Subject: Worm gearbox for our conveyor and mixer drives

Hello,

We build belt conveyors, mixers and carton machines. We need one worm gearbox with a motor flange to drive them all, 20,000 a year. We can pay 110 euros each, without the motor.

The motor is a 1.5 kW IEC 90 with a B5 flange, running at 1,400 rpm: rim 200 mm, spigot 130, four M10 bolts on a 165 circle, shaft 24 x 50 with an 8 mm key. Our machines have a 25 mm shaft with an 8 x 7 key, at right angles to the motor. It must turn at 45 to 50 rpm, either way, with a steady 170 Nm. On some lines this shaft also carries a sprocket on the free side. The chain pulls sideways 25 mm beyond the gearbox's output, with 2.5 kN in running and 4.2 kN at starts.

Most machines hold the gearbox on a round face: rim 180, spigot 115, four M10 on a 150 circle, 116 mm from the motor's centreline. Older frames hold it from below instead, with four M8 bolts on 102 x 76 and the shaft 72.5 above them. We also stock torque arms with a 75 mm bore and eight M8 screws on a 90 circle, which must fit.

From the motor's face to its far end the gearbox may be 215 mm long, because guards stand behind it. One fitter puts it in place, so keep it under 9 kg.

It runs in dusty halls at 5 to 35 °C and isn't hosed down. Loads are even, without hammering. We want 10,000 hours at full torque, no oil changes, and no oil on the floor.

The work will go to a gear and machining shop. It has no thread grinder, and its hobbing machine can't feed radially into a wheel.

Regards,
Purchasing, drives

# The design

**What 170 Nm at 47 rpm asks of the teeth**

A ratio of 30 turns 1,400 rpm into 46.7. I size for 190 Nm and a peak chain pull of 4.8 kN, a little over a tenth above the brief. Output power is then 190 x 4.89 rad/s = 0.93 kW. At an estimated 72% efficiency the motor gives 1.3 kW, or 8.9 Nm.

One start on 30 teeth gives the ratio. Two starts on 60 teeth would halve the module on the same wheel. The lead and its angle of 5.7 degrees would stay the same, so efficiency gains nothing and the teeth are half as thick. One start it is, with an axial module of 3.15.

**How close the two shafts can come**

Contact pressure decides the centre distance. At 63 mm I estimate 360 MPa at 170 Nm, against some 380 allowed for centrifugally cast tin bronze. In similar gears the pressure goes with centre distance to the power -1.5. At 50 mm it would be 1.41 times higher, about 510 MPa, which fails. At 80 mm everything but the flanges grows about twofold, (80/63)³, and the 9 kg limit goes. So it is 63 mm, with pitch diameters of 31.5 and 94.5.

**The motor's shaft goes inside the worm**

A coupling would need a stub on the worm about as long as the motor's 50 mm shaft. That makes some 240 mm, against 215 allowed. Instead the worm's input end is 40 mm across with a 24 mm keyed bore, and the motor's key drives it directly. The length is 102 mm from the output axis to the motor's face, plus 90 for the output flange's rim: 192 mm.

**Four kilonewtons along a small shaft**

The tooth force is 190 / 0.04725 = 4.0 kN. It runs along the worm and reverses with the torque. A 25 x 52 deep-groove ball bearing would last under 500 hours at 170 Nm. I use two taper roller bearings face to face, one for each direction: a 32205 B at the tail and a 32008 at the input. The tail bearing carries about 4.4 kN equivalent load at 170 Nm. (35.8 / 4.4)^(10/3) is some 1,080 million turns, or 13,000 hours; the input bearing comes out about equal.

Toward the motor, thrust goes through the cup into the motor flange's spigot and four M6 screws, 1.0 kN each. Toward the tail it goes through a shim and a bore circlip. The groove is 1.5 mm deep, so its wall carries 4,000 / (π x 53.5 x 1.5) = 16 MPa. The shim sets the end play.

**Bronze only where it slides**

A whole wheel of bronze, hub included, would take more than twice the bronze, and the price rules that out. The hub is ductile iron. The rim is CuSn12, 103 mm across and 26 wide, shrunk on with 0.057 to 0.10 mm of interference. Bronze grows more than iron, so about half of the least grip is gone at 90 °C. I therefore add a 16 x 10 key for the torque. It presses on the rim with 190 / 0.029 = 6.6 kN over 4 x 24.8 mm, or 66 MPa.

The hub runs on two more 32008 taper rollers, face to face, whose load centres lie 32.5 mm each side of the wheel. A running chain pull of 2.5 kN puts 2.5 x 117.5 / 65 = 4.5 kN on the nearer one. The mesh adds up to 2.1 kN. In the worst direction, close to the worm's own, that makes 6.6 kN, and (52.8 / 6.6)^(10/3) is some 1,020 million turns, or over 300,000 hours. Ball bearings 6008, of the same 40 x 68, would last only about 8,000.

The far shim centres the wheel under the worm, and the cover's sets 0.02 to 0.05 mm of end play. Both are punched to 60 x 68, because the standard ring's 55 mm hole could rub on the cages. At a 4.8 kN chain peak the rollers push the cover outward with 11 / (2 x 1.6) = 3.4 kN, or 0.6 kN on each of its six screws.

**A thread without a grinder, teeth without a radial hob**

A case-hardened worm distorts in the quench and then wants thread grinding. I choose 31CrMoV9, cut to size in the tempered state, nitrided and polished. Nitriding needs no quench.

Hobbing by axial feed alone gives straight teeth that touch the worm at a point. At this pressure I need teeth that wrap round it and touch along lines, so they are ball-milled. That takes an estimated hour a rim, and it is the price of this machine park. The thread is thinned for 0.25 mm of backlash.

**One casting holds four of the five seats that matter**

A housing split through a shaft's axis would put a seam across bearing bores. I use a closed box with one side cover. Both worm seats, the far output seat and the cover's 110 mm register lie in the one casting. The wheel goes in through the register with 3.5 mm to spare all round.

At 20,000 a year, die casting in A380 pays for its tools and suits the price. It asks for draft, cored bores and even walls; the housing's webs start at 4.5 mm by the drum and thin outward with the draft. Housing, cover and both flanges are made this way and machined only where something fits.

**Three ways to hold it**

The base has 9 mm holes on 102 x 76, with the output axis 72.5 above. Each side face has a 75 mm pilot and eight M8 threads on a 90 circle for the torque arm. The bell-shaped output flange uses that same face, so it comes off for base mounting. It has to, since its rim reaches 90 mm below the axis.

**Oil in, heat out**

At 170 Nm some 0.32 kW becomes heat. Five fins on each side of the worm tunnel and the open frames give it to the air. The box holds 0.38 litres of synthetic VG 320. Three lip seals, an end cap and two O-rings close it. The O-rings' 2 mm cord sits in a gap of 1.55, a squeeze of 22%. A vent valve on top stops warm air from pushing oil past the seals.

Bearings, seals, rings, screws, key, plugs and the worm's shim are bought to standard sizes.

**Putting it together**

1. Lay the chosen shim and a cup in the housing's far seat.
2. Key the hub, shrink the rim on hot, press on the hub's cones, and slide this set in.
3. Pass the worm in above the teeth, lower it 7 mm and screw it home by one turn.
4. Press on the worm's cones, slide in the cups, and fit the motor flange with screws from its recess.
5. Fit the tail shim, circlip and end cap.
6. Fit the cover with its shim, cup and O-ring, then the seals, then the output flange.
7. Fit the drain plug, test for leaks, fill with oil and fit the vent.

**Against the brief**

- Speed 45 to 50 rpm: met, 46.7.
- 170 Nm steady: not shown for the teeth. The estimated 360 MPa is only 5% under the 380 allowed, and 190 Nm uses that up. Pressure, wear and root strength, at starts too, have to be worked out and tested before release; if they fall short, the rim needs the stronger CuSn12Ni2.
- Chain pull: met by calculation for the hub and its bearings. In running the hub bends with 2.5 x 52.5 = 131 Nm, or some 28 MPa. Tripled for notches that is 84, against a fatigue strength of about 160, and the peak less than doubles it. At a 4.8 kN peak the nearer bearing carries up to 11 kN, against a static rating of about 70. The castings are to be tested.
- 10,000 hours: met for the worm's bearings, 13,000 at the worst, and for the hub's, over 300,000. To be tested for the bronze and seals.
- Shaft, round face, base, torque arm and motor: met. The hub takes a 25 mm shaft with its 8 mm key. The output flange has a 180 mm rim, a 115 recess and four holes on 150, 116 from the motor's centreline; the motor flange has 200, 130 and 165. The worm ends level with the floor of the 4 mm recess, so a motor's 3.5 mm spigot clears it by 0.5 even when filled flat. A worm 2.5 mm longer would touch it. The lip seal sits 2 mm under the floor, which keeps both lips on the shaft.
- Length 215 mm: met, 192.
- Mass under 9 kg: met, 7.7 with oil and output flange.
- Oil for life, no leaks, dust, halls at 35 °C: to be tested, oil temperature first. At 5 °C the oil still flows, as synthetic VG 320 pours to below -20 °C. Missed where both oil ports would lie under oil, as with the motor hanging below: a third port for the vent has to be worked out, and the model doesn't have one.
- 110 euros: not costed. Die casting, the bronze rim on an iron hub and the direct motor fit serve it. An hour of milling a rim, 20,000 hours a year, works against it. Parts and milling need quotes before release, and the shop must say if it has the capacity.

Weak spots that stay open: the teeth have no reserve for shocks at 190 Nm, and the motor at its full 1.5 kW can give about 220. Either the buyer agrees to limit it to 1.3 kW, or the teeth must be made for 220. The gearbox may run backward when shaken, so a hanging load needs a brake; whether any line has one is to be asked. The far shim can't be changed once the worm's bearings are on, so it must be chosen from measured parts. Where the vent would lie under oil, it must change places with the drain plug. The drain port is threaded from its face for this, since a 6 mm counterbore would leave the vent's 8 mm thread only 2 mm to hold.

design.py (build123d, millimetres) builds the pieces and their assembly, and ends with product, the parts list, where each made piece names the folder of its shop programs. Its other words: bodies: what moves as one, the first standing still; joins: how the copies of a body hold; joints: a tree, each at 0 in the pose drawn; couples: gears, screws, belts and cables; order: each copy with the way it comes from, and how far; show: about six seconds of the product at work; stands: false if it is held, hung or bolted down; mounted: what a wall, door or bench holds; yearly: how many are made in a year; spec: the ratings, loads, sizes and flows of such a product; lead: screwed in along its way; fills: oil, gas, sand, potting or vacuum in a vessel, not drawn; tolerances: datums, sizes and fits that matter, by piece. Part 1 of 2:

FILE: design.py
"""Worm gear reducer, size 63, ratio 30: IEC 90 B5 motor flange, 25 mm hollow output, bell-shaped output flange."""
import math

from build123d import *


# Gear set: one right-hand start on 30 teeth
CENTRES, MODULE, TEETH, PRESSURE_ANGLE, BACKLASH = 63, 3.15, 30, 20, 0.25  # the module is axial; the lead angle is 5.7 degrees
LEAD, WHEEL_R = math.pi * MODULE, MODULE * TEETH / 2
WORM_R = CENTRES - WHEEL_R
WORM_TIP_R, WORM_ROOT_R = WORM_R + MODULE, WORM_R - 1.25 * MODULE
GROOVE_FLOOR = LEAD / 2 + BACKLASH - 2.5 * MODULE * math.tan(math.radians(PRESSURE_ANGLE))
RIM_R, RIM_W, RIM_BORE, SHRINK_FIT = 51.5, 26, 58, 0.1  # H7/u5: the bronze grows more than the iron, and must still grip when hot
CROWN = 0.05  # the wheel's flanks fall away toward its faces, which lets oil in and spares the edges

# Castings and fits
STOCK, DRAFT, CORE_DRAFT, BLEND = 0.5, 1.5, 2.5, 1
SPIGOT_PLAY, COVER_PLAY = 0.04, 0.1  # the cover's register is too large for the boring head, and is milled
HUB_FIT, WORM_FIT = 0.01, 0.02  # bearing seats on the shafts: k6 and m6
LEAD_IN = 0.5 / math.tan(math.radians(30))
CORD, CORD_DEPTH, CORD_SLOT = 2, 1.55, 2.7  # O-rings and their grooves

# Housing, from the output axis: x along the worm, y along the hub
HALF, TOP, CORNER = 72.5, 110, 6  # the feet lie HALF under the axis
FRAME_Y, WEB_Y, GAP_Y, GAP_DRAFT = 47, 27.5, 23, 1.2
PAD, PAD_FROM, RELIEF, BAR_IN, TOP_BAR_IN = 7.5, 37.5, 1, 68, 104.5
BOLT_D, BOLT_Y, BOLT_X, BOLT_TOP_Z = 9, 38, 51, 88.5
WEB_HOLE_D, WEB_HOLE_AT = 10, 58
SINK_CORNER, SINK_TIP, SINK_DEPTH = 63.5, 44, 1.2  # the three-cornered sinking round each of these holes
# The webs slope out under the top bar, and stand back where a washer and a socket go on its bolts
SLOPE_Z, SLOPES = 88, [(0, 42, 9), (0, 62, 1), (-63.5, 3.5, 4), (63.5, 3.5, 4)]  # middle, half length, overhang
SLOT_Z, SLOT_SIZE = 100.5, (14, 6)
NOTCH_DEPTH, NOTCHES = 8, [(-1, 11, 9), (1, 17.5, 4)]  # end, half width at the face and at the floor
DRUM_R, SEAT_Y, CHAMBER_D, CHAMBER_FLOOR, REGISTER = 58, 32, 110, 27.5, 8
TUNNEL_R, INPUT_BOSS_R, INPUT_BOSS_X, NECK_R, NECK_X = 30.5, 35.5, 45, 38, 56
JOINT_X = 81  # the neck ends in a pad for the motor flange
FINS, FIN_PITCH, FIN_W, FIN_TOP, FIN_FOOT = 5, 13, 3.5, 85, 35
PLUG_Y, PLUG_Z, PLUG_D, PLUG_PITCH, PLUG_BOSS_R, PLUG_THREAD, PLUG_DRILL = -17.5, -43, 12, 1.5, 10.5, 20, 50
VENT_X, VENT_Z = 30, 99  # fill and vent port on the tunnel, between the frames, with the drain's thread: vent and plug can change places

# Both side faces: pilot 75, eight M8 on 90
FACE_Y, PILOT_Y, PILOT_D = 53, 56, 75
BOSS_R, FACE_R, FACE_W = 45.5, 52.5, 50
FAR_BOSS_R, FAR_PAD_W = 40, (4, 63)
FACE_CIRCLE, FACE_THREAD, FACE_DRILL = 90, 15, 17.5
FACE_HOLES = [(FACE_CIRCLE / 2 * math.cos(a), FACE_CIRCLE / 2 * math.sin(a)) for a in (math.radians(22.5 + 45 * k) for k in range(8))]

# Side cover
DISC_R, DISC_Y, ARM, ARM_W, ARM_CORNER, PARTING_Y = 64, 43, 66, 64, 8, 40
SCOOP_R, SCOOP_W, SCOOP_FLOOR_W, SCOOP_BOSS_R, SCOOP_BOSS_Y = 60, 35, 20, 9, 42
COVER_SPIGOT, COVER_RING_Y, COVER_FLOOR = 7, 28.7, 30
COVER_SCREWS = [(way * x, z) for way in (-1, 1) for x, z in ((60, 21), (60, -21), (22, -60))]  # put in from behind
COVER_HEAD_Y, M6_HEAD_ROOM, COVER_THREAD, COVER_DRILL, M6_CLEAR = 25, 11, 10.5, 12, 6.6

# Bearings, shims, seals and circlip; the cups slide in H7 seats
# Two taper rollers, face to face, take the worm's thrust: 4.0 kN at 190 Nm, for some 9,000 hours either way at 1400 rpm
# Bore, outside, width, widths of cone and cup, angle of the cup's raceway and its radius at the back
INPUT_BEARING, TAIL_BEARING = (40, 68, 19, 19, 14.5, 14, 28.2), (25, 52, 19.25, 18, 15, 21, 18.8)
OUTPUT_BEARING, OUTPUT_BEARING_Y = INPUT_BEARING, 28.5  # the hub has two of the same, also face to face; its shoulders lie here
OUTPUT_CUP_Y = OUTPUT_BEARING_Y + OUTPUT_BEARING[2]
OUTPUT_SHIM = (60, 68, 1)  # the far one centres the wheel under the worm, the near one is chosen for 0.02 to 0.05 of end play
SHOULDER_Y = OUTPUT_CUP_Y + OUTPUT_SHIM[2]
INPUT_CUP_X, TAIL_CUP_X = 74, -61  # their backs: on the motor flange's spigot, and on shim and circlip
INPUT_SHOULDER_X, TAIL_SHOULDER_X = INPUT_CUP_X - INPUT_BEARING[2], TAIL_CUP_X + TAIL_BEARING[2]
INPUT_FLOOR_X = INPUT_CUP_X - INPUT_BEARING[4] - 2
TAIL_SHIM = (42, 52, 2)  # chosen for 0.02 to 0.05 of end play
CLIP_T, CLIP_GROOVE, CLIP_SLOT = 2, 55, 2.15  # DIN 472, 52 x 2
CLIP_X = TAIL_CUP_X - TAIL_SHIM[2] - CLIP_T
SHAFT_D, SEAL_D, SEAL_W = 40, 62, 7
TRACK_D = SHAFT_D - 0.05  # the bearings pass over the seals' tracks without scoring them

# Motor flange: IEC 90 B5
MOTOR_X, MOTOR_D, MOTOR_T, MOTOR_RECESS, MOTOR_RECESS_DEPTH, MOTOR_CIRCLE, MOTOR_HOLE = 102, 200, 12, 130, 4, 165, 12
MOTOR_FLOOR_X = MOTOR_X - MOTOR_RECESS_DEPTH
INPUT_SEAL_X = MOTOR_FLOOR_X - 2  # deep enough for both lips to run behind the worm's lead-in
NECK_BORE_R, MOTOR_RING_X, WALL, RIB, LUG = 28.5, 77.5, 4.5, 3.5, 8.5
BOLT_SEAT_R = 11  # room for an M10 nut and washer behind both flanges
NECK_SCREWS = [(y, dz) for y in (-BOLT_Y, BOLT_Y) for dz in (-20, 20)]  # four M6, sunk in the floor of the recess
NECK_HEAD_X, NECK_LUG_R, NECK_THREAD = 85, 8, 14.5

# Output flange
BELL_Y, BELL_D, BELL_T, BELL_RECESS, BELL_RECESS_DEPTH, BELL_CIRCLE, BELL_HOLE = 116, 180, 12, 115, 6, 150, 11
BELL_FLOOR_Y, BELL_IN_R, BELL_OUT_R, BELL_RIB, BELL_RIB_R, M8_CLEAR = 61, 53, 58, 4.5, 42, 9

# Worm shaft: takes the IEC 90 motor shaft, 24 x 50, with its key of 8
# It ends level with the floor of the recess, 0.5 clear of the motor's spigot, which is 3.5 high
WORM_END_X, WORM_TAIL_X, THREAD_HALF, WAIST_D, CENTRE_HOLE = MOTOR_FLOOR_X, -61, 22, 23.5, 4
COLLAR_D, COLLAR_X, WAIST_X, TAIL_COLLAR_D, TAIL_COLLAR_X = 47, 47, 35, 31, -40
INPUT_BORE, INPUT_DEPTH, INPUT_DRILL, INPUT_KEY_TO, CHIP_ROOM, INPUT_CHAMFER = 24, 48.5, 23, 15.3, 4, 1

# Output hub: takes a keyed shaft 25, key 8 x 7 to DIN 6885; the bore and its keyway run right through
HUB_Y, HUB_BORE, KEY_W, HUB_KEY_TO = 60, 25, 8, 15.8
HUB_SHOULDER_D, HUB_STEP_D, HUB_STEP_Y, HUB_COLLAR_D, HUB_COLLAR_W = 47, 54, 23, 65, 4
RIM_KEY_W, RIM_KEY_H, RIM_KEY_L, RIM_KEY_DEPTH = 16, 10, 45, 6  # DIN 6885; the rim is shrunk on and keyed, not cast on
RIM_KEY_TO, KEYWAY_R = RIM_BORE / 2 + 4.3, 0.4
AXIS_Z = BELL_D / 2  # the output flange reaches below the feet

LOW = (Align.CENTER, Align.CENTER, Align.MIN)
WORM_AXIS = Plane((0, 0, CENTRES), x_dir=(0, 1, 0), z_dir=(1, 0, 0))
PLUG_AXIS = Plane((0, PLUG_Y, PLUG_Z), z_dir=(1, 0, 0))
VENT_AXIS = Plane((VENT_X, 0, 0))
FAR_SIDE = Plane((0, 0, 0), x_dir=(-1, 0, 0), z_dir=(0, 1, 0))


def lean(height, angle=DRAFT):
    return abs(height) * math.tan(math.radians(angle))


def revolved(*corners):
    """A body round Z from corners (r, z) or (r, z, fillet)."""
    with BuildPart() as body:
        with BuildSketch(Plane.XZ) as section:
            Polygon(*[c[:2] for c in corners], align=None)
            for r, z, radius in (c for c in corners if len(c) == 3):
                fillet(section.vertices().sort_by_distance((r, z, 0))[0], radius)
        revolve(axis=Axis.Z)
    return body.part


def pin(r, root, tip, angle=CORE_DRAFT):
    """A boss or a core pin along Z that narrows from its root to its tip."""
    return revolved((0, root), (r, root), (r - lean(tip - root, angle), tip), (0, tip))


def drafted(outline, root, tip, angle=CORE_DRAFT, rounded=0):
    """A sketch drawn out along Z, narrowing from its root to its tip."""
    with BuildPart() as body:
        extrude(outline, amount=abs(tip - root), taper=angle)
        if rounded:
            fillet(body.edges().group_by(Axis.Z)[-1], rounded)
        if tip < root:
            mirror(about=Plane.XY, mode=Mode.REPLACE)
    return Pos(0, 0, root) * body.part


def bore(d, start, end):
    return revolved((0, start), (d / 2, start), (d / 2, end), (0, end))


def drilled(d, mouth, end):
    """A blind hole along Z with the point of a 140 degree drill."""
    return revolved((0, mouth), (d / 2, mouth), (d / 2, end), (0, end + math.copysign(lean(d / 2, 20), end - mouth)))


def tapped(d, core, mouth, thread, depth):
    """A blind tapped hole; thread and depth are signed lengths along Z."""
    return bore(d, mouth, mouth + thread) + drilled(core, mouth, mouth + depth)


def floor_edges(part, z):
    """The edges round the flat faces at a height."""
    return [edge for face in part.faces().filter_by(Plane.XY).filter_by_position(Axis.Z, z - 0.01, z + 0.01) for edge in face.edges()]


def mirrored(half):
    return half + [(-x, z) for x, z in reversed(half)]


def cross_outline(inset=0):
    """The joint between cover and housing: a disc with four round-cornered arms."""
    with BuildSketch() as outline:
        Circle(DISC_R - inset)
        for turn in (0, 90):
            RectangleRounded(2 * (ARM - inset), ARM_W - 2 * inset, ARM_CORNER - inset, rotation=turn)
    return outline.sketch


def face_outline(ring, inner=FACE_W, outer=FACE_W):
    """The side face: a ring with four pads, of these widths at the axis and at the edge."""
    with BuildSketch() as outline:
        with PolarLocations(0, 4):
            Polygon((0, -inner / 2), (FACE_R + 1, -outer / 2), (FACE_R + 1, outer / 2), (0, inner / 2), align=None)
        Circle(FACE_R, mode=Mode.INTERSECT)
        Circle(ring)
    return outline.sketch


def pockets(reach, root, tip, start=0):
    """Four cores between the bosses of a side face's holes, round the wall of the bearing seat."""
    with BuildPart() as core:
        with BuildSketch(Plane.XY.offset(root)) as outline:
            with Locations((OUTPUT_BEARING[1] / 2 + RIB, 0)):
                Rectangle(reach, 2 * FACE_HOLES[0][1] - 1, align=(Align.MIN, Align.CENTER))
            Circle(reach, mode=Mode.INTERSECT)
            with Locations(*FACE_HOLES):
                Circle(7, mode=Mode.SUBTRACT)
            fillet([v for v in outline.vertices() if abs(v.Y) > 1], 1.6)
        extrude(amount=tip - root)
        draft(core.faces().filter_by(Plane.XY, reverse=True), Plane.XY.offset(root), 2)
        fillet(floor_edges(core, tip), 0.6)
    return Part(PolarLocations(0, 4, start) * core.part)


def joint_groove(inner, mouth, floor, boss):
    """Cores out a face of the joint between cover and housing, round the bosses of its screws."""
    with BuildPart() as groove:
        add(revolved((inner, mouth), (DISC_R - 3, mouth), (DISC_R - 3.4, floor, 0.8), (inner + 0.4, floor, 0.8)))
        with Locations(*COVER_SCREWS):
            add(pin(boss, floor, mouth), mode=Mode.SUBTRACT)
    return groove.part


def pilot_boss():
    r, face, top = PILOT_D / 2 + STOCK, FACE_Y + STOCK, PILOT_Y + STOCK
    return revolved((0, FACE_Y), (r + 1.3, FACE_Y), (r + 1.3, face), (r + 0.2, face, BLEND), (r, top), (0, top))


def hub_cores(inside, reach):
    """What the die cores out of a side face: bearing seat with its lead-in, seal bore, a pocket under each pad and the eight holes."""
    seat, seal, floor = OUTPUT_BEARING[1] / 2 - 0.3, SEAL_D / 2 - 0.3, SHOULDER_Y - STOCK
    with BuildPart() as cores:
        add(revolved((0, inside), (seat + 1.3, inside), (seat, inside + 2.3), (seat - 0.5, floor, 0.8),
                     (seal, floor), (seal - 0.4, PILOT_Y + STOCK), (0, PILOT_Y + STOCK)))
        add(pockets(reach, inside, FACE_Y - 4))
        with Locations(*FACE_HOLES):
            add(pin(3.2, FACE_Y + STOCK, FACE_Y - FACE_DRILL - 2, 2))
    return cores.part


def hub_cuts(inside):
    """The machining of a side face: pads, pilot, bearing seat, seal bore and eight M8."""
    pilot, seat, seal = PILOT_D / 2 - SPIGOT_PLAY / 2, OUTPUT_BEARING[1] / 2, SEAL_D / 2
    with BuildPart() as cuts:
        add(revolved((0, inside), (seat, inside), (seat, SHOULDER_Y), (seal, SHOULDER_Y),
                     (seal, PILOT_Y - LEAD_IN), (seal + 0.5, PILOT_Y), (pilot, PILOT_Y), (pilot, FACE_Y), (FACE_R + 1, FACE_Y),
                     (FACE_R + 1, PILOT_Y + 1), (0, PILOT_Y + 1)))
        with Locations(*FACE_HOLES):
            add(tapped(8, 6.8, FACE_Y, -FACE_THREAD, -FACE_DRILL))
    return cuts.part


def frame_casting():
    """The near frame with its web and fins."""
    out, low, step, side = HALF + STOCK, HALF - RELIEF, PAD_FROM - 2, HALF - PAD
    with BuildSketch() as pocket:
        Polygon(*mirrored([(step, -BAR_IN), (PAD_FROM, -side), (side, -side), (side, -PAD_FROM), (BAR_IN, -step), (BAR_IN, step),
                           (side, PAD_FROM), (side, TOP - PAD), (PAD_FROM, TOP - PAD), (step, TOP_BAR_IN)]), align=None)
        fillet([v for v in pocket.vertices() if abs(v.X) > PAD_FROM + 1 and abs(v.Y) > PAD_FROM + 1], 3)
    with BuildSketch() as fins:
        with Locations((0, FIN_TOP)), GridLocations(FIN_PITCH, 0, FINS, 1):
            Rectangle(FIN_W + 1, FIN_TOP - FIN_FOOT, align=(Align.CENTER, Align.MAX))
    with BuildPart() as frame:
        with BuildSketch(Plane.XZ):
            Polygon(*mirrored([(step, -low), (PAD_FROM, -out), (out - CORNER - 1, -out), (out, CORNER + 1 - out), (out, -PAD_FROM), (low, -step), (low, step),
                               (out, PAD_FROM), (out, TOP - CORNER - STOCK), (out - CORNER - 1, TOP + STOCK), (PAD_FROM, TOP + STOCK),
                               (step, TOP - RELIEF)]), align=None)
        extrude(amount=FRAME_Y)
        add(Plane.XZ * drafted(pocket.sketch, FRAME_Y, WEB_Y, rounded=1), mode=Mode.SUBTRACT)
        for middle, length, overhang in SLOPES:
            with BuildSketch(Plane((middle, 0, TOP_BAR_IN))):
                Polygon(*mirrored([(length - 1, -WEB_Y - overhang), (length, -WEB_Y)]), align=None)
            extrude(amount=math.hypot(overhang, TOP_BAR_IN - SLOPE_Z), dir=(0, overhang, SLOPE_Z - TOP_BAR_IN))
        add(Plane.XZ * drafted(fins.sketch, WEB_Y - 2, SEAT_Y, 4))
    return frame.part


def frame_gap():
    """The room between the two frames, which opens outward from the drum."""
    far = 2 * HALF
    wide = GAP_Y + lean(far - DRUM_R, GAP_DRAFT)
    with BuildPart() as gap:
        add(Plane.XZ * revolved((DRUM_R, -GAP_Y, 2), (far, -wide), (far, wide), (DRUM_R, GAP_Y, 2)))
        _, length, overhang = SLOPES[0]
        with BuildSketch(Plane.YZ):  # the hollows behind the slopes are open at the top
            Polygon(*mirrored([(GAP_Y, SLOPE_Z), (GAP_Y + 1 + overhang / 2, TOP + STOCK)]), align=None)
        extrude(amount=length - 3, both=True)
    return gap.part


def end_cores():
    """The cores on the end slides: worm tunnel, four screw holes and oil port from the motor end, worm tunnel from the tail."""
    out, meet, step = HALF + STOCK, TAIL_SHOULDER_X + 5, INPUT_BOSS_X + 3
    seat, tail = INPUT_BEARING[1] / 2, TAIL_BEARING[1] / 2
    # The input seat's core runs on past the cup, as the cage of a 32008 needs 65 across for 4.5 beyond it
    return [WORM_AXIS * (pin(seat - 0.3, JOINT_X + STOCK, step, 1.5) + pin(tail + 1.8, step, meet, 1)),
            *[WORM_AXIS * Pos(place) * pin(2.35, JOINT_X + STOCK, HALF - 3, 2) for place in NECK_SCREWS],
            PLUG_AXIS * pin((PLUG_D - PLUG_PITCH) / 2 - 0.25, out, HALF - PLUG_DRILL, 1), WORM_AXIS * pin(tail - 0.3, -out, meet, 1.7)]


def neck_lugs(r):
    """Four lugs on the neck, for the screws between housing and motor flange."""
    with BuildSketch() as lugs:
        for place in NECK_SCREWS:
            SlotCenterPoint(Vector(place) * 0.9, place, 2 * r)
    return lugs.sketch


def housing_casting():
    out, pad, frame = HALF + STOCK, JOINT_X + STOCK, frame_casting()
    with BuildSketch() as slot:
        RectangleRounded(*SLOT_SIZE, 2)
    with BuildSketch() as sinks:
        Polygon((SINK_TIP, -SINK_CORNER), (SINK_CORNER, -SINK_CORNER), (SINK_CORNER, -SINK_TIP), align=None)
        fillet(sinks.vertices(), 3)
        mirror(about=Plane.YZ)
    with BuildSketch() as blend:  # blunts the nooks between the tunnel and the webs
        Rectangle(2 * WEB_Y - 2, TUNNEL_R - 8, align=(Align.CENTER, Align.MAX))
    with BuildSketch() as far_wall:  # the closed side of the drum stands back between the fins
        Circle(DRUM_R - 0.5)
        Rectangle(2 * BAR_IN + 2, ARM_W)
        with Locations((0, FIN_FOOT)):
            Rectangle((FINS - 1) * FIN_PITCH, DRUM_R, align=(Align.CENTER, Align.MIN), mode=Mode.SUBTRACT)
    between_webs = Box(4 * HALF, 2 * WEB_Y - 2, 4 * HALF)
    with BuildPart() as casting:
        add(frame)
        mirror(about=Plane.XZ)
        add(frame_gap(), mode=Mode.SUBTRACT)
        add(WORM_AXIS * revolved((0, -out), (TUNNEL_R - 0.6, -out), (TUNNEL_R, -FIN_FOOT), (TUNNEL_R, INPUT_BOSS_X - 0.4),
                                 (INPUT_BOSS_R, INPUT_BOSS_X, 1), (INPUT_BOSS_R, NECK_X - 0.5), (NECK_R, NECK_X, 1), (NECK_R - 0.6, pad), (0, pad)))
        add((WORM_AXIS * pin(NECK_R + 0.3, INPUT_BOSS_X + 1, NECK_X + 4, 2)) & between_webs)  # no step where the slide draws
        add(WORM_AXIS * drafted(neck_lugs(NECK_LUG_R), HALF - 2, pad, DRAFT))
        add(VENT_AXIS * pin(PLUG_BOSS_R + 0.8, CENTRES + TUNNEL_R / 2, VENT_Z + STOCK))
        add(WORM_AXIS * drafted(blend.sketch, -FIN_FOOT, STOCK + RELIEF - out, 1))
        with Locations((INPUT_BOSS_X - 4, 0, CENTRES - TUNNEL_R + 2)):  # fills the nook between drum and input boss
            Box(10, 2 * GAP_Y + 2, 12, align=LOW)
        add((PLUG_AXIS * pin(PLUG_BOSS_R + 0.8, DRUM_R / 2, out, 1.2)) & between_webs)
        add(Plane.XZ * drafted(cross_outline(0.5), WEB_Y - 1, SEAT_Y + STOCK, 3))  # seat of the cover
        add(FAR_SIDE * pin(DRUM_R - 1, WEB_Y - 1, SEAT_Y - 1.5, 3))
        add(FAR_SIDE * drafted(far_wall.sketch, WEB_Y - 1, SEAT_Y, 3))
        add(FAR_SIDE * drafted(face_outline(FAR_BOSS_R, *FAR_PAD_W), WEB_Y - 1, FACE_Y + STOCK, 1.2))
        add(FAR_SIDE * pilot_boss())
        mouth = CHAMBER_D / 2 - 0.3
        add(FAR_SIDE * revolved((0, -SEAT_Y - STOCK), (mouth, -SEAT_Y - STOCK), (mouth - lean(SEAT_Y + CHAMBER_FLOOR), CHAMBER_FLOOR, 2),
                                (0, CHAMBER_FLOOR)), mode=Mode.SUBTRACT)
        add(FAR_SIDE * hub_cores(CHAMBER_FLOOR, FACE_R - 3), mode=Mode.SUBTRACT)
        add(end_cores(), mode=Mode.SUBTRACT)
        add(VENT_AXIS * pin((PLUG_D - PLUG_PITCH) / 2 - 0.25, VENT_Z + STOCK, CENTRES + TUNNEL_R / 2), mode=Mode.SUBTRACT)
        add(Plane.XZ * joint_groove(DRUM_R - 0.5, SEAT_Y + STOCK, WEB_Y + 0.5, 7.5) - WORM_AXIS * bore(2 * TUNNEL_R - 1, -HALF, HALF), mode=Mode.SUBTRACT)
        with Locations(Plane.XZ, FAR_SIDE):  # holes in the webs' lower corners, and the slot under the top bar
            add(drafted(sinks.sketch, WEB_Y + 1, WEB_Y - SINK_DEPTH, 4), mode=Mode.SUBTRACT)
            with Locations((-WEB_HOLE_AT, -WEB_HOLE_AT), (WEB_HOLE_AT, -WEB_HOLE_AT)):
                add(pin(WEB_HOLE_D / 2, WEB_Y, GAP_Y, 4), mode=Mode.SUBTRACT)
            with Locations((0, SLOT_Z)):
                add(drafted(slot.sketch, WEB_Y + SLOPES[0][2], GAP_Y), mode=Mode.SUBTRACT)
        for end, face, floor in NOTCHES:
            with BuildSketch(Plane.YZ.offset(end * ARM)):
                Polygon((-FRAME_Y, -face), (NOTCH_DEPTH - FRAME_Y, -floor), (NOTCH_DEPTH - FRAME_Y, floor), (-FRAME_Y, face), align=None)
            extrude(amount=PAD, dir=(end, 0, 0), mode=Mode.SUBTRACT)
    return casting.part


def bolt_holes():
    """For each outer face of the frames: the way it looks, and the mouths of its mounting holes."""
    ys = (-BOLT_Y, BOLT_Y)
    return {(0, 0, -1): [(x, y, -HALF) for y in ys for x in (-BOLT_X, BOLT_X)],
            (0, 0, 1): [(x, y, TOP) for y in ys for x in (-BOLT_X, BOLT_X)],
            (-1, 0, 0): [(-HALF, y, z) for y in ys for z in (-BOLT_X, BOLT_X, BOLT_TOP_Z)],
            (1, 0, 0): [(HALF, y, -BOLT_X) for y in ys]}


def make_housing():
    casting = housing_casting()
    with BuildPart() as housing:
        add(casting)
        with BuildSketch(Plane.XZ):  # the mounting faces and the pad are milled
            Polygon((-HALF, -HALF), (HALF, -HALF), (HALF, 0), (JOINT_X, 0), (JOINT_X, TOP), (-HALF, TOP), align=None)
        extrude(amount=HALF, both=True, mode=Mode.INTERSECT)
        for way, mouths in bolt_holes().items():
            with Locations(*[Plane(mouth, z_dir=way) for mouth in mouths]):
                add(bore(BOLT_D, 0, -PAD - 1.5), mode=Mode.SUBTRACT)
        with BuildSketch(Plane.XZ.offset(SEAT_Y)):
            add(cross_outline())
        extrude(amount=2 * STOCK, mode=Mode.SUBTRACT)
        r = CHAMBER_D / 2
        add(Plane.XZ * revolved((0, SEAT_Y), (r + 0.5, SEAT_Y), (r, SEAT_Y - LEAD_IN), (r, SEAT_Y - REGISTER), (0, SEAT_Y - REGISTER)), mode=Mode.SUBTRACT)
        add(FAR_SIDE * hub_cuts(CHAMBER_FLOOR), mode=Mode.SUBTRACT)
        with Locations(Plane.XZ), Locations(*COVER_SCREWS):
            add(bore(M6_HEAD_ROOM, -SEAT_Y, COVER_HEAD_Y) + bore(M6_CLEAR, 0, SEAT_Y), mode=Mode.SUBTRACT)
        with Locations(WORM_AXIS):
            r, tail = INPUT_BEARING[1] / 2, TAIL_BEARING[1] / 2
            add(revolved((0, JOINT_X), (r + 0.5, JOINT_X), (r, JOINT_X - LEAD_IN), (r, INPUT_FLOOR_X), (tail, INPUT_FLOOR_X), (tail, LEAD_IN - HALF),
                         (tail + 0.5, -HALF), (0, -HALF)), mode=Mode.SUBTRACT)
            add(bore(CLIP_GROOVE, CLIP_X, CLIP_X + CLIP_SLOT), mode=Mode.SUBTRACT)
            with Locations(*NECK_SCREWS):
                add(tapped(6, 5, JOINT_X, -NECK_THREAD, HALF - PAD - 1.5 - JOINT_X), mode=Mode.SUBTRACT)
        add(VENT_AXIS * (bore(2 * PLUG_BOSS_R + 2, VENT_Z, VENT_Z + 1) + bore(PLUG_D, VENT_Z, CENTRES + TUNNEL_R / 2)), mode=Mode.SUBTRACT)
        add(PLUG_AXIS * tapped(PLUG_D, PLUG_D - PLUG_PITCH, HALF, -PLUG_THREAD, -PLUG_DRILL), mode=Mode.SUBTRACT)
    return housing.part


def cover_casting():
    """Along Z as it lies along -y."""
    joint, end, spigot = SEAT_Y - STOCK, SEAT_Y - COVER_SPIGOT - STOCK, CHAMBER_D / 2 + STOCK
    parting = Plane.XY.offset(PARTING_Y)
    floor = DISC_Y - 3
    with BuildPart() as casting:
        add(drafted(cross_outline(), PARTING_Y, joint, 2))
        add(pin(DISC_R, PARTING_Y, DISC_Y))
        with BuildSketch(parting):
            Circle(FACE_R + 0.5)
            for turn in (0, 90):
                Rectangle(2 * ARM, ARM_W, rotation=turn)
        extrude(amount=FRAME_Y - PARTING_Y, taper=2)
        with BuildPart(mode=Mode.SUBTRACT):  # scoop in the upper arm
            with BuildSketch(Plane.XZ.offset(-ARM)):
                Polygon(*mirrored([(SCOOP_FLOOR_W / 2, DISC_Y), (SCOOP_W / 2, FRAME_Y)]), align=None)
            extrude(amount=ARM - FACE_R)
            add(pin(SCOOP_R, DISC_Y, FRAME_Y, 4), mode=Mode.SUBTRACT)
        with BuildPart():  # round boss in the scoop
            with BuildSketch(Plane.XZ.offset(-SCOOP_R)):
                with Locations((0, SCOOP_BOSS_Y)):
                    Circle(SCOOP_BOSS_R)
            extrude(amount=SCOOP_R - FACE_R + 2)
            add(pin(SCOOP_R - 0.3, FRAME_Y, FACE_Y, 4), mode=Mode.INTERSECT)
        add(drafted(face_outline(BOSS_R), FRAME_Y, FACE_Y + STOCK, 2))
        add(pilot_boss())
        add(pin(spigot + 0.3, joint, end))
        with BuildPart(mode=Mode.SUBTRACT):  # the back is cored out between the bosses
            add(revolved((0, end), (spigot - 3.7, end), (spigot - 4, COVER_FLOOR), (0, COVER_FLOOR)))
            add([joint_groove(spigot + 0.3, joint, floor, 5.9), pockets(spigot - 4.5, COVER_FLOOR, floor - 0.5, 45), pockets(BOSS_R - 2.5, COVER_FLOOR, FACE_Y - 4, 45)])
            with Locations((0, ARM - 7.5)), GridLocations(ARM_W - 16, 0, 2, 1):
                add(pin(4, joint, DISC_Y))
            with Locations(*COVER_SCREWS):
                add(pin(2.3, joint, SEAT_Y + COVER_THREAD))
        add(hub_cores(COVER_FLOOR, spigot - 4.5), mode=Mode.SUBTRACT)
    return casting.part


def spigot_cut(d, play, face, end, ring, reach):
    """The turning of a joint face and its spigot, with lead-in and O-ring groove; the spigot points to -Z."""
    r, a, b = (d - play) / 2, ring - CORD_SLOT / 2, ring + CORD_SLOT / 2
    return revolved((0, end - 1), (reach, end - 1), (reach, face), (r, face), (r, b), (d / 2 - CORD_DEPTH, b), (d / 2 - CORD_DEPTH, a), (r, a),
                    (r, end + 1), (r - 0.5, end), (0, end))


def make_cover():
    casting = cover_casting()
    with BuildPart() as cover:
        add(casting)
        add(spigot_cut(CHAMBER_D, COVER_PLAY, SEAT_Y, SEAT_Y - COVER_SPIGOT, COVER_RING_Y, 80), mode=Mode.SUBTRACT)
        add(hub_cuts(COVER_FLOOR), mode=Mode.SUBTRACT)
        with Locations(*COVER_SCREWS):
            add(tapped(6, 5, SEAT_Y, COVER_THREAD, COVER_DRILL), mode=Mode.SUBTRACT)
    return cover.part


def flange_holes(circle):
    return [(circle / 2 * math.cos(a), circle / 2 * math.sin(a)) for a in (math.radians(45 + 90 * k) for k in range(4))]


def flange_back(d, face, thick, inner, circle, hole):
    """Rim, ribs and bolt bosses behind a flange's face, which lies at z = face with its stock."""
    r, front, back = d / 2 + 0.8, face + STOCK, face - thick
    with BuildSketch() as ribs:
        with PolarLocations((inner + r - 2) / 2, 4):
            Rectangle(r - 2 - inner, RIB + 1)
        with PolarLocations(inner, 4, 45):
            Rectangle(circle / 2 - BOLT_SEAT_R - inner, RIB + 1, align=(Align.MIN, Align.CENTER))
    with BuildSketch() as lugs:
        with PolarLocations(circle / 2 - BOLT_SEAT_R - 6, 4, 45):
            RectangleRounded(r - circle / 2 + BOLT_SEAT_R + 4.5, hole + 2 * WALL, 3, align=(Align.MIN, Align.CENTER))
    with BuildPart() as part:
        add(revolved((inner, front), (r, front), (r - lean(thick, 2), back), (r - 5, back), (r - 5.4, face - WALL), (inner, face - WALL)))
        add(drafted(ribs.sketch, face - 1, back))
        add(drafted(lugs.sketch, face - 1, face - LUG))
        with Locations(*flange_holes(circle)):
            add(pin(hole / 2 - 0.3, front, face - LUG), mode=Mode.SUBTRACT)
    return part.part


def motor_flange_casting():
    """Along Z as it lies along x."""
    front, joint, end, floor = MOTOR_X + STOCK, JOINT_X - STOCK, INPUT_CUP_X - STOCK, MOTOR_FLOOR_X + STOCK
    spigot, recess, under = INPUT_BEARING[1] / 2 + STOCK, MOTOR_RECESS / 2 - STOCK, MOTOR_FLOOR_X - WALL
    with BuildPart() as casting:
        add(flange_back(MOTOR_D, MOTOR_X, MOTOR_T, NECK_R - 2, MOTOR_CIRCLE, MOTOR_HOLE))
        add(revolved((0, front), (recess + 5.5, front), (recess + 5, under, 1.5), (NECK_R + 0.6, under, 2), (NECK_R, joint), (spigot + 0.3, joint, 0.6),
                     (spigot - 0.1, end), (0, end)))
        add(drafted(neck_lugs(NECK_LUG_R), under, joint, DRAFT))
        with Locations(*NECK_SCREWS):
            add(pin(M6_HEAD_ROOM / 2 - 0.25, floor, NECK_HEAD_X + STOCK) + pin(M6_CLEAR / 2 - 0.25, NECK_HEAD_X + STOCK, joint), mode=Mode.SUBTRACT)
        add(revolved((0, front), (recess, front), (recess - 0.4, floor, 0.6), (SEAL_D / 2 - 0.3, floor), (SEAL_D / 2 - 1, JOINT_X + 2),
                     (NECK_BORE_R + 0.2, JOINT_X), (NECK_BORE_R, end), (0, end)), mode=Mode.SUBTRACT)
        fillet(floor_edges(casting, MOTOR_X - WALL), BLEND)
    return casting.part


def flange_cut(d, face, recess, depth):
    """The turning of a flange's rim, face and centring recess."""
    return revolved((0, face - depth), (recess / 2, face - depth), (recess / 2, face - 0.5), (recess / 2 + 0.5, face), (d / 2 - 0.5, face),
                    (d / 2, face - 0.5), (d / 2, face - 15), (d / 2 + 5, face - 15), (d / 2 + 5, face + 1), (0, face + 1))


def make_motor_flange():
    casting = motor_flange_casting()
    with BuildPart() as flange:
        add(casting)
        add(flange_cut(MOTOR_D, MOTOR_X, MOTOR_RECESS, MOTOR_RECESS_DEPTH), mode=Mode.SUBTRACT)
        r, floor = SEAL_D / 2, INPUT_SEAL_X - SEAL_W - 0.5
        add(revolved((0, MOTOR_FLOOR_X), (r + 0.5, MOTOR_FLOOR_X), (r, MOTOR_FLOOR_X - LEAD_IN), (r, floor), (0, floor)), mode=Mode.SUBTRACT)
        add(spigot_cut(INPUT_BEARING[1], SPIGOT_PLAY, JOINT_X, INPUT_CUP_X, MOTOR_RING_X, 55), mode=Mode.SUBTRACT)
        with Locations(*flange_holes(MOTOR_CIRCLE)):
            add(bore(MOTOR_HOLE, MOTOR_X, MOTOR_X - MOTOR_T), mode=Mode.SUBTRACT)
        with Locations(*NECK_SCREWS):
            add(bore(M6_HEAD_ROOM, MOTOR_FLOOR_X, NECK_HEAD_X) + bore(M6_CLEAR, NECK_HEAD_X, JOINT_X), mode=Mode.SUBTRACT)
    return flange.part


def output_flange_casting():
    """Along Z as it lies along y."""
    front, back, floor, recess = BELL_Y + STOCK, FACE_Y - STOCK, BELL_Y - BELL_RECESS_DEPTH + STOCK, BELL_RECESS / 2 - STOCK
    mouth, under = BELL_IN_R + lean(floor - BELL_FLOOR_Y), BELL_Y - BELL_T
    with BuildPart() as casting:
        add(flange_back(BELL_D, BELL_Y, BELL_T, BELL_OUT_R - 1, BELL_CIRCLE, BELL_HOLE))
        add(revolved((0, front), (recess + 6, front), (recess + 5.5, under + 1, 1.5), (BELL_OUT_R + lean(under - back), under + 1, 1), (BELL_OUT_R, back, 2), (0, back)))
        add(revolved((0, front), (recess, front), (recess - 0.4, floor, 0.6), (mouth, floor),  # no lip inside the mouth
                     (BELL_IN_R, BELL_FLOOR_Y), (PILOT_D / 2 - 0.3, BELL_FLOOR_Y), (PILOT_D / 2 - 0.8, back), (0, back)), mode=Mode.SUBTRACT)
        with BuildPart(mode=Mode.PRIVATE) as rib:
            with BuildSketch(Plane.XY.offset(BELL_FLOOR_Y)):
                with Locations((BELL_RIB_R, 0)):
                    Rectangle(BELL_OUT_R - 1 - BELL_RIB_R, BELL_RIB + 1, align=(Align.MIN, Align.CENTER))
            extrude(amount=floor - 1 - BELL_FLOOR_Y, taper=DRAFT)
            split(bisect_by=Plane((BELL_RIB_R, 0, BELL_FLOOR_Y), z_dir=(floor - 2 - BELL_FLOOR_Y, 0, BELL_RIB_R - mouth)))
        with PolarLocations(0, 8):
            add(rib.part)
        fillet(floor_edges(casting, BELL_Y - WALL) + floor_edges(casting, BELL_FLOOR_Y), BLEND)
    return casting.part


def make_output_flange():
    casting = output_flange_casting()
    with BuildPart() as flange:
        add(casting)
        add(flange_cut(BELL_D, BELL_Y, BELL_RECESS, BELL_RECESS_DEPTH), mode=Mode.SUBTRACT)
        add(bore(BELL_D, FACE_Y, FACE_Y - 1), mode=Mode.SUBTRACT)
        add(bore(PILOT_D, FACE_Y, BELL_FLOOR_Y), mode=Mode.SUBTRACT)
        with Locations(*flange_holes(BELL_CIRCLE)):
            add(bore(BELL_HOLE, BELL_Y, BELL_Y - BELL_T), mode=Mode.SUBTRACT)
        with Locations(*FACE_HOLES):  # a screw in each
            add(bore(M8_CLEAR, FACE_Y, BELL_FLOOR_Y), mode=Mode.SUBTRACT)
    return flange.part


def journal(d, fit, end, shoulder, bearing=None):
    """A ground bearing seat as (r, z): lead-in, a seal's track if the bearing's width is given, seat, and the relief at its shoulder."""
    r, way, lead_in = (d + fit) / 2, math.copysign(1, shoulder - end), d / 25
    first = TRACK_D / 2 if bearing else r
    track = [(first, shoulder - way * (bearing + 1)), (r, shoulder - way * bearing)] if bearing else []
    return [(first - lead_in / 2, end), (first, end + way * lead_in), *track,
            (r, shoulder - way * 2.5), (r - 0.3, shoulder - way * 1.3), (r - 0.3, shoulder, 0.6)]


TAIL_JOURNAL = journal(TAIL_BEARING[0], WORM_FIT, WORM_TAIL_X, TAIL_SHOULDER_X)
INPUT_JOURNAL = journal(SHAFT_D, WORM_FIT, WORM_END_X, INPUT_SHOULDER_X, INPUT_BEARING[3])
THREAD_FOOT = THREAD_HALF + WORM_TIP_R - WAIST_D / 2
WORM_BODY = [(TAIL_COLLAR_D / 2, TAIL_SHOULDER_X), (TAIL_COLLAR_D / 2, TAIL_COLLAR_X), (WAIST_D / 2, TAIL_COLLAR_X + (TAIL_COLLAR_D - WAIST_D) / 2, 1),
             (WAIST_D / 2, -THREAD_FOOT, 1), (WORM_TIP_R, -THREAD_HALF), (WORM_TIP_R, THREAD_HALF), (WAIST_D / 2, THREAD_FOOT, 1),
             (WAIST_D / 2, WAIST_X, 2), (COLLAR_D / 2, COLLAR_X), (COLLAR_D / 2, INPUT_SHOULDER_X)]
INPUT_MOUTH = [(INPUT_BORE / 2 + INPUT_CHAMFER, WORM_END_X), (INPUT_BORE / 2, WORM_END_X - lean(INPUT_CHAMFER, 60))]  # leads the motor shaft in


def make_worm():
    floor, top = WORM_END_X - INPUT_DEPTH, WORM_TIP_R + 0.5
    wide = GROOVE_FLOOR / 2 + lean(top - WORM_ROOT_R, PRESSURE_ANGLE)
    with BuildPart() as turn:
        with BuildLine():
            path = Helix(LEAD, LEAD, WORM_R)
        with BuildSketch(Plane.XZ):
            Polygon((WORM_ROOT_R, -GROOVE_FLOOR / 2), (top, -wide), (top, wide), (WORM_ROOT_R, GROOVE_FLOOR / 2), align=None)
        sweep(path=path, is_frenet=True)
    with BuildPart() as worm:
        add(revolved((0, WORM_TAIL_X + CENTRE_HOLE), (lean(CENTRE_HOLE, 30), WORM_TAIL_X), *TAIL_JOURNAL, *WORM_BODY, *INPUT_JOURNAL[::-1],
                     *INPUT_MOUTH, (INPUT_BORE / 2, floor), (0, floor)))
        for k in range(-4, 3):
            add(Pos(0, 0, (k + 0.5) * LEAD) * turn.part, mode=Mode.SUBTRACT)
        add(drilled(INPUT_DRILL, WORM_END_X, floor), mode=Mode.SUBTRACT)
        add(bore(2 * INPUT_KEY_TO + 1.4, floor, floor + CHIP_ROOM), mode=Mode.SUBTRACT)  # run-out of the keyway
        with Locations((0, 0, floor + CHIP_ROOM)):
            Box(INPUT_KEY_TO, KEY_W, INPUT_DEPTH, align=(Align.MIN, Align.CENTER, Align.MIN), mode=Mode.SUBTRACT)
    return worm.part


HUB_JOURNALS = [journal(SHAFT_D, HUB_FIT, way * HUB_Y, way * OUTPUT_BEARING_Y, OUTPUT_BEARING[2]) for way in (-1, 1)]
HUB_STEPS = [[(HUB_SHOULDER_D / 2, way * OUTPUT_BEARING_Y), (HUB_SHOULDER_D / 2, way * (HUB_STEP_Y + 3.5), 2), (HUB_STEP_D / 2, way * HUB_STEP_Y)] for way in (-1, 1)]
RIM_SEAT = [(RIM_BORE / 2 - 0.4, RIM_W / 2), ((RIM_BORE + SHRINK_FIT) / 2, RIM_W / 2 - 1), *journal(RIM_BORE, SHRINK_FIT, RIM_W / 2, -RIM_W / 2)[2:]]
HUB_BODY = [(HUB_STEP_D / 2, -RIM_W / 2 - HUB_COLLAR_W, 2), (HUB_COLLAR_D / 2, -RIM_W / 2 - HUB_COLLAR_W), (HUB_COLLAR_D / 2, -RIM_W / 2),
            *RIM_SEAT[::-1], (HUB_STEP_D / 2, RIM_W / 2, 1)]


def make_hub():
    r = HUB_BORE / 2
    with BuildPart() as hub:
        add(revolved((r, 0.5 - HUB_Y), (r + 0.5, -HUB_Y), *HUB_JOURNALS[0], *HUB_STEPS[0], *HUB_BODY, *HUB_STEPS[1][::-1], *HUB_JOURNALS[1][::-1],
                     (r + 0.5, HUB_Y), (r, HUB_Y - 0.5)))
        Box(HUB_KEY_TO, KEY_W, 2 * HUB_Y, align=(Align.MIN, Align.CENTER, Align.CENTER), mode=Mode.SUBTRACT)
        with BuildSketch(Plane.YZ.offset(RIM_KEY_DEPTH - RIM_BORE / 2)):  # the rim's key lies opposite the bore's
            SlotOverall(RIM_KEY_L, RIM_KEY_W, rotation=90)
        extrude(amount=-RIM_KEY_H, mode=Mode.SUBTRACT)
    return hub.part


def wheel_flank(z, side):
    """From root to tip, the flank that the worm's thread rolls out in the wheel's plane z."""
    slope, rise = math.tan(math.radians(PRESSURE_ANGLE)), LEAD / (2 * math.pi)
    first, last = math.sqrt((WORM_R + 1.1 * MODULE) ** 2 - z * z), CENTRES - RIM_R + 0.3
    points = []
    for h in (first + (last - first) * k / 5 for k in range(6)):  # from the worm's axis
        r = math.hypot(h, z)
        thread = rise * math.atan2(z, h) + side * (LEAD / 4 + CROWN * (2 * z / RIM_W) ** 2 - (r - WORM_R) * slope)
        contact = (h - WORM_R) / (rise * z / r ** 2 + side * slope * h / r)
        points.append(Vector(CENTRES - h, contact).rotate(Axis.Z, math.degrees((thread - contact) / WHEEL_R)))
    return points


def tooth_gap():
    """The teeth wrap round the worm, and touch it along lines."""
    with BuildPart() as gap:
        for z in (k * (RIM_W + 1) / 6 for k in range(-3, 4)):
            left, right = wheel_flank(z, 1), wheel_flank(z, -1)
            root = (left[0] + right[0]).normalized() * (CENTRES - math.sqrt((WORM_R + 1.25 * MODULE) ** 2 - z * z))
            with BuildSketch(Plane.XY.offset(z)):
                with BuildLine():
                    Spline(left[::-1])
                    ThreePointArc(left[0], root, right[0])
                    Spline(right)
                    Line(right[-1], left[-1])
                make_face()
        loft()
    return gap.part


def make_rim():
    gap = tooth_gap()
    with BuildPart() as rim:
        with BuildSketch(Plane.XZ):
            Polygon(*rim_outline(), align=None)
            with Locations((CENTRES, 0)):
                Circle(WORM_R - MODULE, mode=Mode.SUBTRACT)
        revolve(axis=Axis.Z)
        with PolarLocations(0, TEETH, 180 / TEETH):
            add(gap, mode=Mode.SUBTRACT)
        with BuildSketch():
            RectangleRounded(RIM_KEY_TO, RIM_KEY_W, KEYWAY_R, align=(Align.MAX, Align.CENTER))
        extrude(amount=RIM_W, both=True, mode=Mode.SUBTRACT)
    return rim.part


def rim_outline():
    r, half = RIM_BORE / 2, RIM_W / 2
    return [(r, 0.6 - half), (r + 0.6, -half), (RIM_R - 2, -half), (RIM_R, 2 - half), (RIM_R, half - 2), (RIM_R - 2, half), (r + 0.6, half), (r, half - 0.6)]


# Bought parts
def make_ring(inside, outside, width):
    with BuildPart() as ring:
        Cylinder(outside / 2, width, align=LOW)
        Cylinder(inside / 2, width, align=LOW, mode=Mode.SUBTRACT)
    return ring.part


def make_cup(d, outside, width, cone_w, cup_w, angle, race):
    """The outer ring of a taper roller bearing; its back lies on z = 0."""
    return revolved((race, 0), (outside / 2, 0, 1), (outside / 2, cup_w), (race + lean(cup_w, angle), cup_w))


def make_cone(d, outside, width, cone_w, cup_w, angle, race):  # inner ring, rollers and cage are drawn as one
    small, large = d / 2 + 0.14 * (outside - d), d / 2 + 0.27 * (outside - d)
    a, b = width - 0.87 * cone_w, width - 0.19 * cone_w
    return revolved((d / 2, width - cone_w), (small, width - cone_w), (small, a), *[(race - 0.04 + lean(z, angle), z) for z in (a, b)],
                    (large, b), (large, width), (d / 2, width, 1))


def make_seal():  # steel case, rubber lips and garter spring are drawn as one
    """The air side lies on z = 0."""
    r, h, w = TRACK_D / 2, (SEAL_D - TRACK_D) / 2, SEAL_W
    case = [(0.93, 0), (1, 0.1), (1, 0.9), (0.93, 1), (0.76, 1), (0.72, 0.95), (0.72, 0.28)]
    lip = [(0.3, 0.28), (0.25, 0.42), (0.3, 0.56), (0.41, 0.66), (0.3, 0.76), (0.36, 0.8), (0.36, 0.88), (0.3, 0.95), (0.23, 0.95), (0, 0.72),
           (0.205, 0.28), (0, 0.1), (0, 0.04), (0.22, 0)]
    return revolved(*[(r + a * h, b * w) for a, b in case], *[(r + a * w, b * w) for a, b in lip])


def make_end_cap():
    r = TAIL_BEARING[1] / 2
    return revolved((0, 0), (r - 0.6, 0), (r, 0.6), (r, SEAL_W - 1), (r - 0.6, SEAL_W), (r - 2.5, SEAL_W), (r - 2.5, 2), (0, 2))


def make_o_ring(bore_d):
    with BuildPart() as ring:
        Torus(bore_d / 2 - CORD / 2, CORD / 2)
    return ring.part


def make_circlip():
    r, width, lug, gap = CLIP_GROOVE / 2, 4.7, 6.7, 7.6
    with BuildPart() as clip:
        with BuildSketch():
            Circle(r + 1)
            with Locations((0, -0.2 * width)):
                Circle(r - 0.8 * width, mode=Mode.SUBTRACT)
            with Locations((0, -r)):
                RectangleRounded(gap + 11, 2 * lug + 1, 1)
            Circle(r, mode=Mode.INTERSECT)
            Rectangle(gap, 2 * r, align=(Align.CENTER, Align.MAX), mode=Mode.SUBTRACT)
            with Locations((0, lug - r - 1.8)), GridLocations(gap + 5, 0, 2, 1):
                Circle(1.25, mode=Mode.SUBTRACT)
        extrude(amount=CLIP_T)
    return clip.part


def make_key():
    with BuildPart() as key:
        with BuildSketch():
            SlotOverall(RIM_KEY_L, RIM_KEY_W)
        extrude(amount=RIM_KEY_H)
    return key.part


def make_cap_screw(d, length, head, socket):
    with BuildPart() as screw:
        add(revolved((0, -length), (0.4 * d, -length), (d / 2, 0.1 * d - length), (d / 2, 0), (head / 2, 0), (head / 2, 0.9 * d), (0.45 * head, d), (0, d)))
        with BuildSketch(Plane.XY.offset(d)):
            RegularPolygon(socket / 2, 6, major_radius=False)
        extrude(amount=-0.55 * d, mode=Mode.SUBTRACT)
    return screw.part


def make_vent():  # its sealing ring, ball and spring are drawn as one with it
    with BuildPart() as vent:
        add(revolved((2, -8), (PLUG_D / 2 - 0.9, -8), (PLUG_D / 2, -7.1), (PLUG_D / 2, 0), (8.5, 0), (8.5, 1), (6, 1), (6, 6.5), (5, 7.5), (0, 7.5), (0, 6.5), (2, 6.5)))
        with BuildSketch(Plane.XY.offset(1)):
            RegularPolygon(8.5, 6, major_radius=False)
            Circle(2, mode=Mode.SUBTRACT)
        extrude(amount=4)
        with Locations((0, 0, 5.8)):
            Cylinder(0.6, PLUG_D + 2, rotation=(90, 0, 0), mode=Mode.SUBTRACT)
    return vent.part


def make_plug():
    with BuildPart() as plug:
        add(bore(PLUG_D, 0, -10))  # the thread's taper of 1 in 16 is drawn plain
        chamfer(plug.edges().filter_by(GeomType.CIRCLE), 0.6 * PLUG_PITCH)
        with BuildSketch():
            RegularPolygon(3, 6, major_radius=False)
        extrude(amount=-5, mode=Mode.SUBTRACT)
    return plug.part


def on_worm(x, way=1, y=0, dz=0):
    """A place on the worm's axis, or beside it; the piece's X points up."""
    return Plane((x, y, AXIS_Z + CENTRES + dz), x_dir=(0, 0, 1), z_dir=(way, 0, 0)).location


def on_hub(y, way=1, x=0, z=0):
    """A place on the output axis, or beside it; the piece's X points up."""
    return Plane((x, y, AXIS_Z + z), x_dir=(0, 0, 1), z_dir=(0, way, 0)).location

if __name__ == "__main__":
    housing = Pos(0, 0, AXIS_Z)
    seal, shim = make_seal(), make_ring(*OUTPUT_SHIM)
    cone, cup = make_cone(*OUTPUT_BEARING), make_cup(*OUTPUT_BEARING)
    m6, m8 = make_cap_screw(6, 16, 10, 5), make_cap_screw(8, 20, 13, 6)
    assembly = Compound(children=[
        housing * make_housing(),  # Housing-1
        housing * Plane.XZ.location * make_cover(),  # Side cover-1
        housing * WORM_AXIS.location * make_motor_flange(),  # Motor flange-1
        housing * FAR_SIDE.location * make_output_flange(),  # Output flange-1
        on_worm(0) * make_worm(),  # Worm shaft-1
        on_hub(0) * make_hub(),  # Output hub-1
        on_hub(0) * make_rim(),  # Wheel rim-1
        Location((0, 0, AXIS_Z - RIM_BORE / 2 + RIM_KEY_DEPTH - RIM_KEY_H), 90) * make_key(),  # Rim key-1
        *[on_hub(way * OUTPUT_CUP_Y, -way) * cone for way in (-1, 1)],  # Output bearing inner
        *[on_hub(way * OUTPUT_CUP_Y, -way) * cup for way in (-1, 1)],  # Output bearing outer
        *[on_hub(way * SHOULDER_Y, -way) * shim for way in (-1, 1)],  # Output shim
        on_worm(INPUT_CUP_X, -1) * make_cone(*INPUT_BEARING),  # Input bearing inner-1
        on_worm(INPUT_CUP_X, -1) * make_cup(*INPUT_BEARING),  # Input bearing outer-1
        on_worm(TAIL_CUP_X) * make_cone(*TAIL_BEARING),  # Tail bearing inner-1
        on_worm(TAIL_CUP_X) * make_cup(*TAIL_BEARING),  # Tail bearing outer-1
        on_worm(TAIL_CUP_X, -1) * make_ring(*TAIL_SHIM),  # Tail shim-1
        on_worm(CLIP_X) * make_circlip(),  # Bore circlip-1
        on_worm(CLIP_X - SEAL_W) * make_end_cap(),  # End cap-1
        *[place * seal for place in (on_hub(-PILOT_Y), on_hub(PILOT_Y, -1), on_worm(INPUT_SEAL_X, -1))],  # Lip seal
        on_hub(-COVER_RING_Y) * make_o_ring(CHAMBER_D),  # Cover O-ring-1
        on_worm(MOTOR_RING_X) * make_o_ring(INPUT_BEARING[1]),  # Flange O-ring-1
        *[on_hub(-COVER_HEAD_Y, 1, x, z) * m6 for x, z in COVER_SCREWS],  # Cover screw
        *[on_hub(BELL_FLOOR_Y, 1, -x, z) * m8 for x, z in FACE_HOLES],  # Output flange screw
        *[on_worm(NECK_HEAD_X, 1, y, dz) * m6 for y, dz in NECK_SCREWS],  # Motor flange screw
        on_worm(HALF, 1, PLUG_Y, PLUG_Z - CENTRES) * make_plug(),  # Oil plug-1
        Pos(VENT_X, 0, AXIS_Z + VENT_Z) * make_vent(),  # Vent plug-1
    ])


def copies(name, count):
    return [f"{name}-{k + 1}" for k in range(count)]


def put(names, way, travel, **more):
    return {"put": [names] if isinstance(names, str) else names, "from": way, "travel": travel, **more}


def bearing(name):
    return [f"{name} bearing inner-1", f"{name} bearing outer-1"]


PAINT, BEARING_STEEL = "#3b3d3c paint", {"material": "bearing steel 100Cr6", "finish": "ground steel"}
OUTPUT_ROLLERS = INPUT_ROLLERS = "taper roller bearing 32008, 40 x 68 x 19"  # C 52.8 kN, Y 1.6
TAIL_ROLLERS = "taper roller bearing 32205 B, 25 x 52 x 19.25"  # the steep series, ISO 355 5CD025: C 35.8 kN, Y 1.05
MOTOR, TAIL, NEAR, FAR, UP, DOWN = [1, 0, 0], [-1, 0, 0], [0, -1, 0], [0, 1, 0], [0, 0, 1], [0, 0, -1]
WORM_AT, HUB_AT = [0, 0, AXIS_Z + CENTRES], [0, 0, AXIS_Z]
product = {
    "name": "Worm gear reducer, size 63, with motor flange",
    "yearly": 20000,
    "pieces": {
        "Housing": {"folder": "housing", "material": "aluminium A380", "finish": PAINT},
        "Side cover": {"folder": "side_cover", "material": "aluminium A380", "finish": PAINT},
        "Motor flange": {"folder": "motor_flange", "material": "aluminium A380", "finish": PAINT},
        "Output flange": {"folder": "output_flange", "material": "aluminium A380", "finish": PAINT},
        "Worm shaft": {"folder": "worm_shaft", "material": "nitriding steel 31CrMoV9", "finish": "blackened steel"},
        "Output hub": {"folder": "output_hub", "material": "ductile iron", "finish": "blackened steel"},  # black oxide on iron
        "Wheel rim": {"folder": "wheel_rim", "material": "bronze CuSn12", "finish": "bronze"},
        "Rim key": {"bought": "parallel key DIN6885 A 16 x 10 x 45, steel C45", "material": "steel C45", "finish": "steel", "grams": 52},
        "Output bearing inner": {"bought": OUTPUT_ROLLERS, **BEARING_STEEL, "grams": 181},
        "Output bearing outer": {"bought": OUTPUT_ROLLERS, **BEARING_STEEL, "grams": 89},
        "Output shim": {"bought": "shim ring 60 x 68 x 1, steel, punched to order", "material": "steel strip, cold rolled", "finish": "steel", "grams": 6.3},
        "Input bearing inner": {"bought": INPUT_ROLLERS, **BEARING_STEEL, "grams": 181},
        "Input bearing outer": {"bought": INPUT_ROLLERS, **BEARING_STEEL, "grams": 89},
        "Tail bearing inner": {"bought": TAIL_ROLLERS, **BEARING_STEEL, "grams": 120},
        "Tail bearing outer": {"bought": TAIL_ROLLERS, **BEARING_STEEL, "grams": 70},
        "Tail shim": {"bought": "shim ring 42 x 52 x 2, steel, DIN 988", "material": "steel strip, cold rolled", "finish": "steel", "grams": 12},
        "Bore circlip": {"bought": "bore circlip DIN 472 52 x 2, groove 55 x 2.15", "material": "spring steel", "finish": "blackened spring steel", "grams": 8.8},
        # Cap and seals are rubber on a steel case, which gives them their grip
        "End cap": {"bought": "end cap seal 52 x 7, nbr on steel", "material": "rubber NBR", "finish": "black rubber", "grams": 20},
        "Lip seal": {"bought": "rotary shaft seal 40 x 62 x 7, type AS, nbr", "material": "rubber NBR", "finish": "#333534 rubber", "grams": 27},
        "Cover O-ring": {"bought": "ORING 106x2", "material": "rubber NBR"},
        "Flange O-ring": {"bought": "ORING 64x2", "material": "rubber NBR"},
        # Screws are set with thread locker, and the taper plug with thread sealant
        "Cover screw": {"bought": "ISO4762 M6x16", "finish": "blackened steel"},
        "Output flange screw": {"bought": "ISO4762 M8x20", "finish": "blackened steel"},
        "Motor flange screw": {"bought": "ISO4762 M6x16", "finish": "blackened steel"},
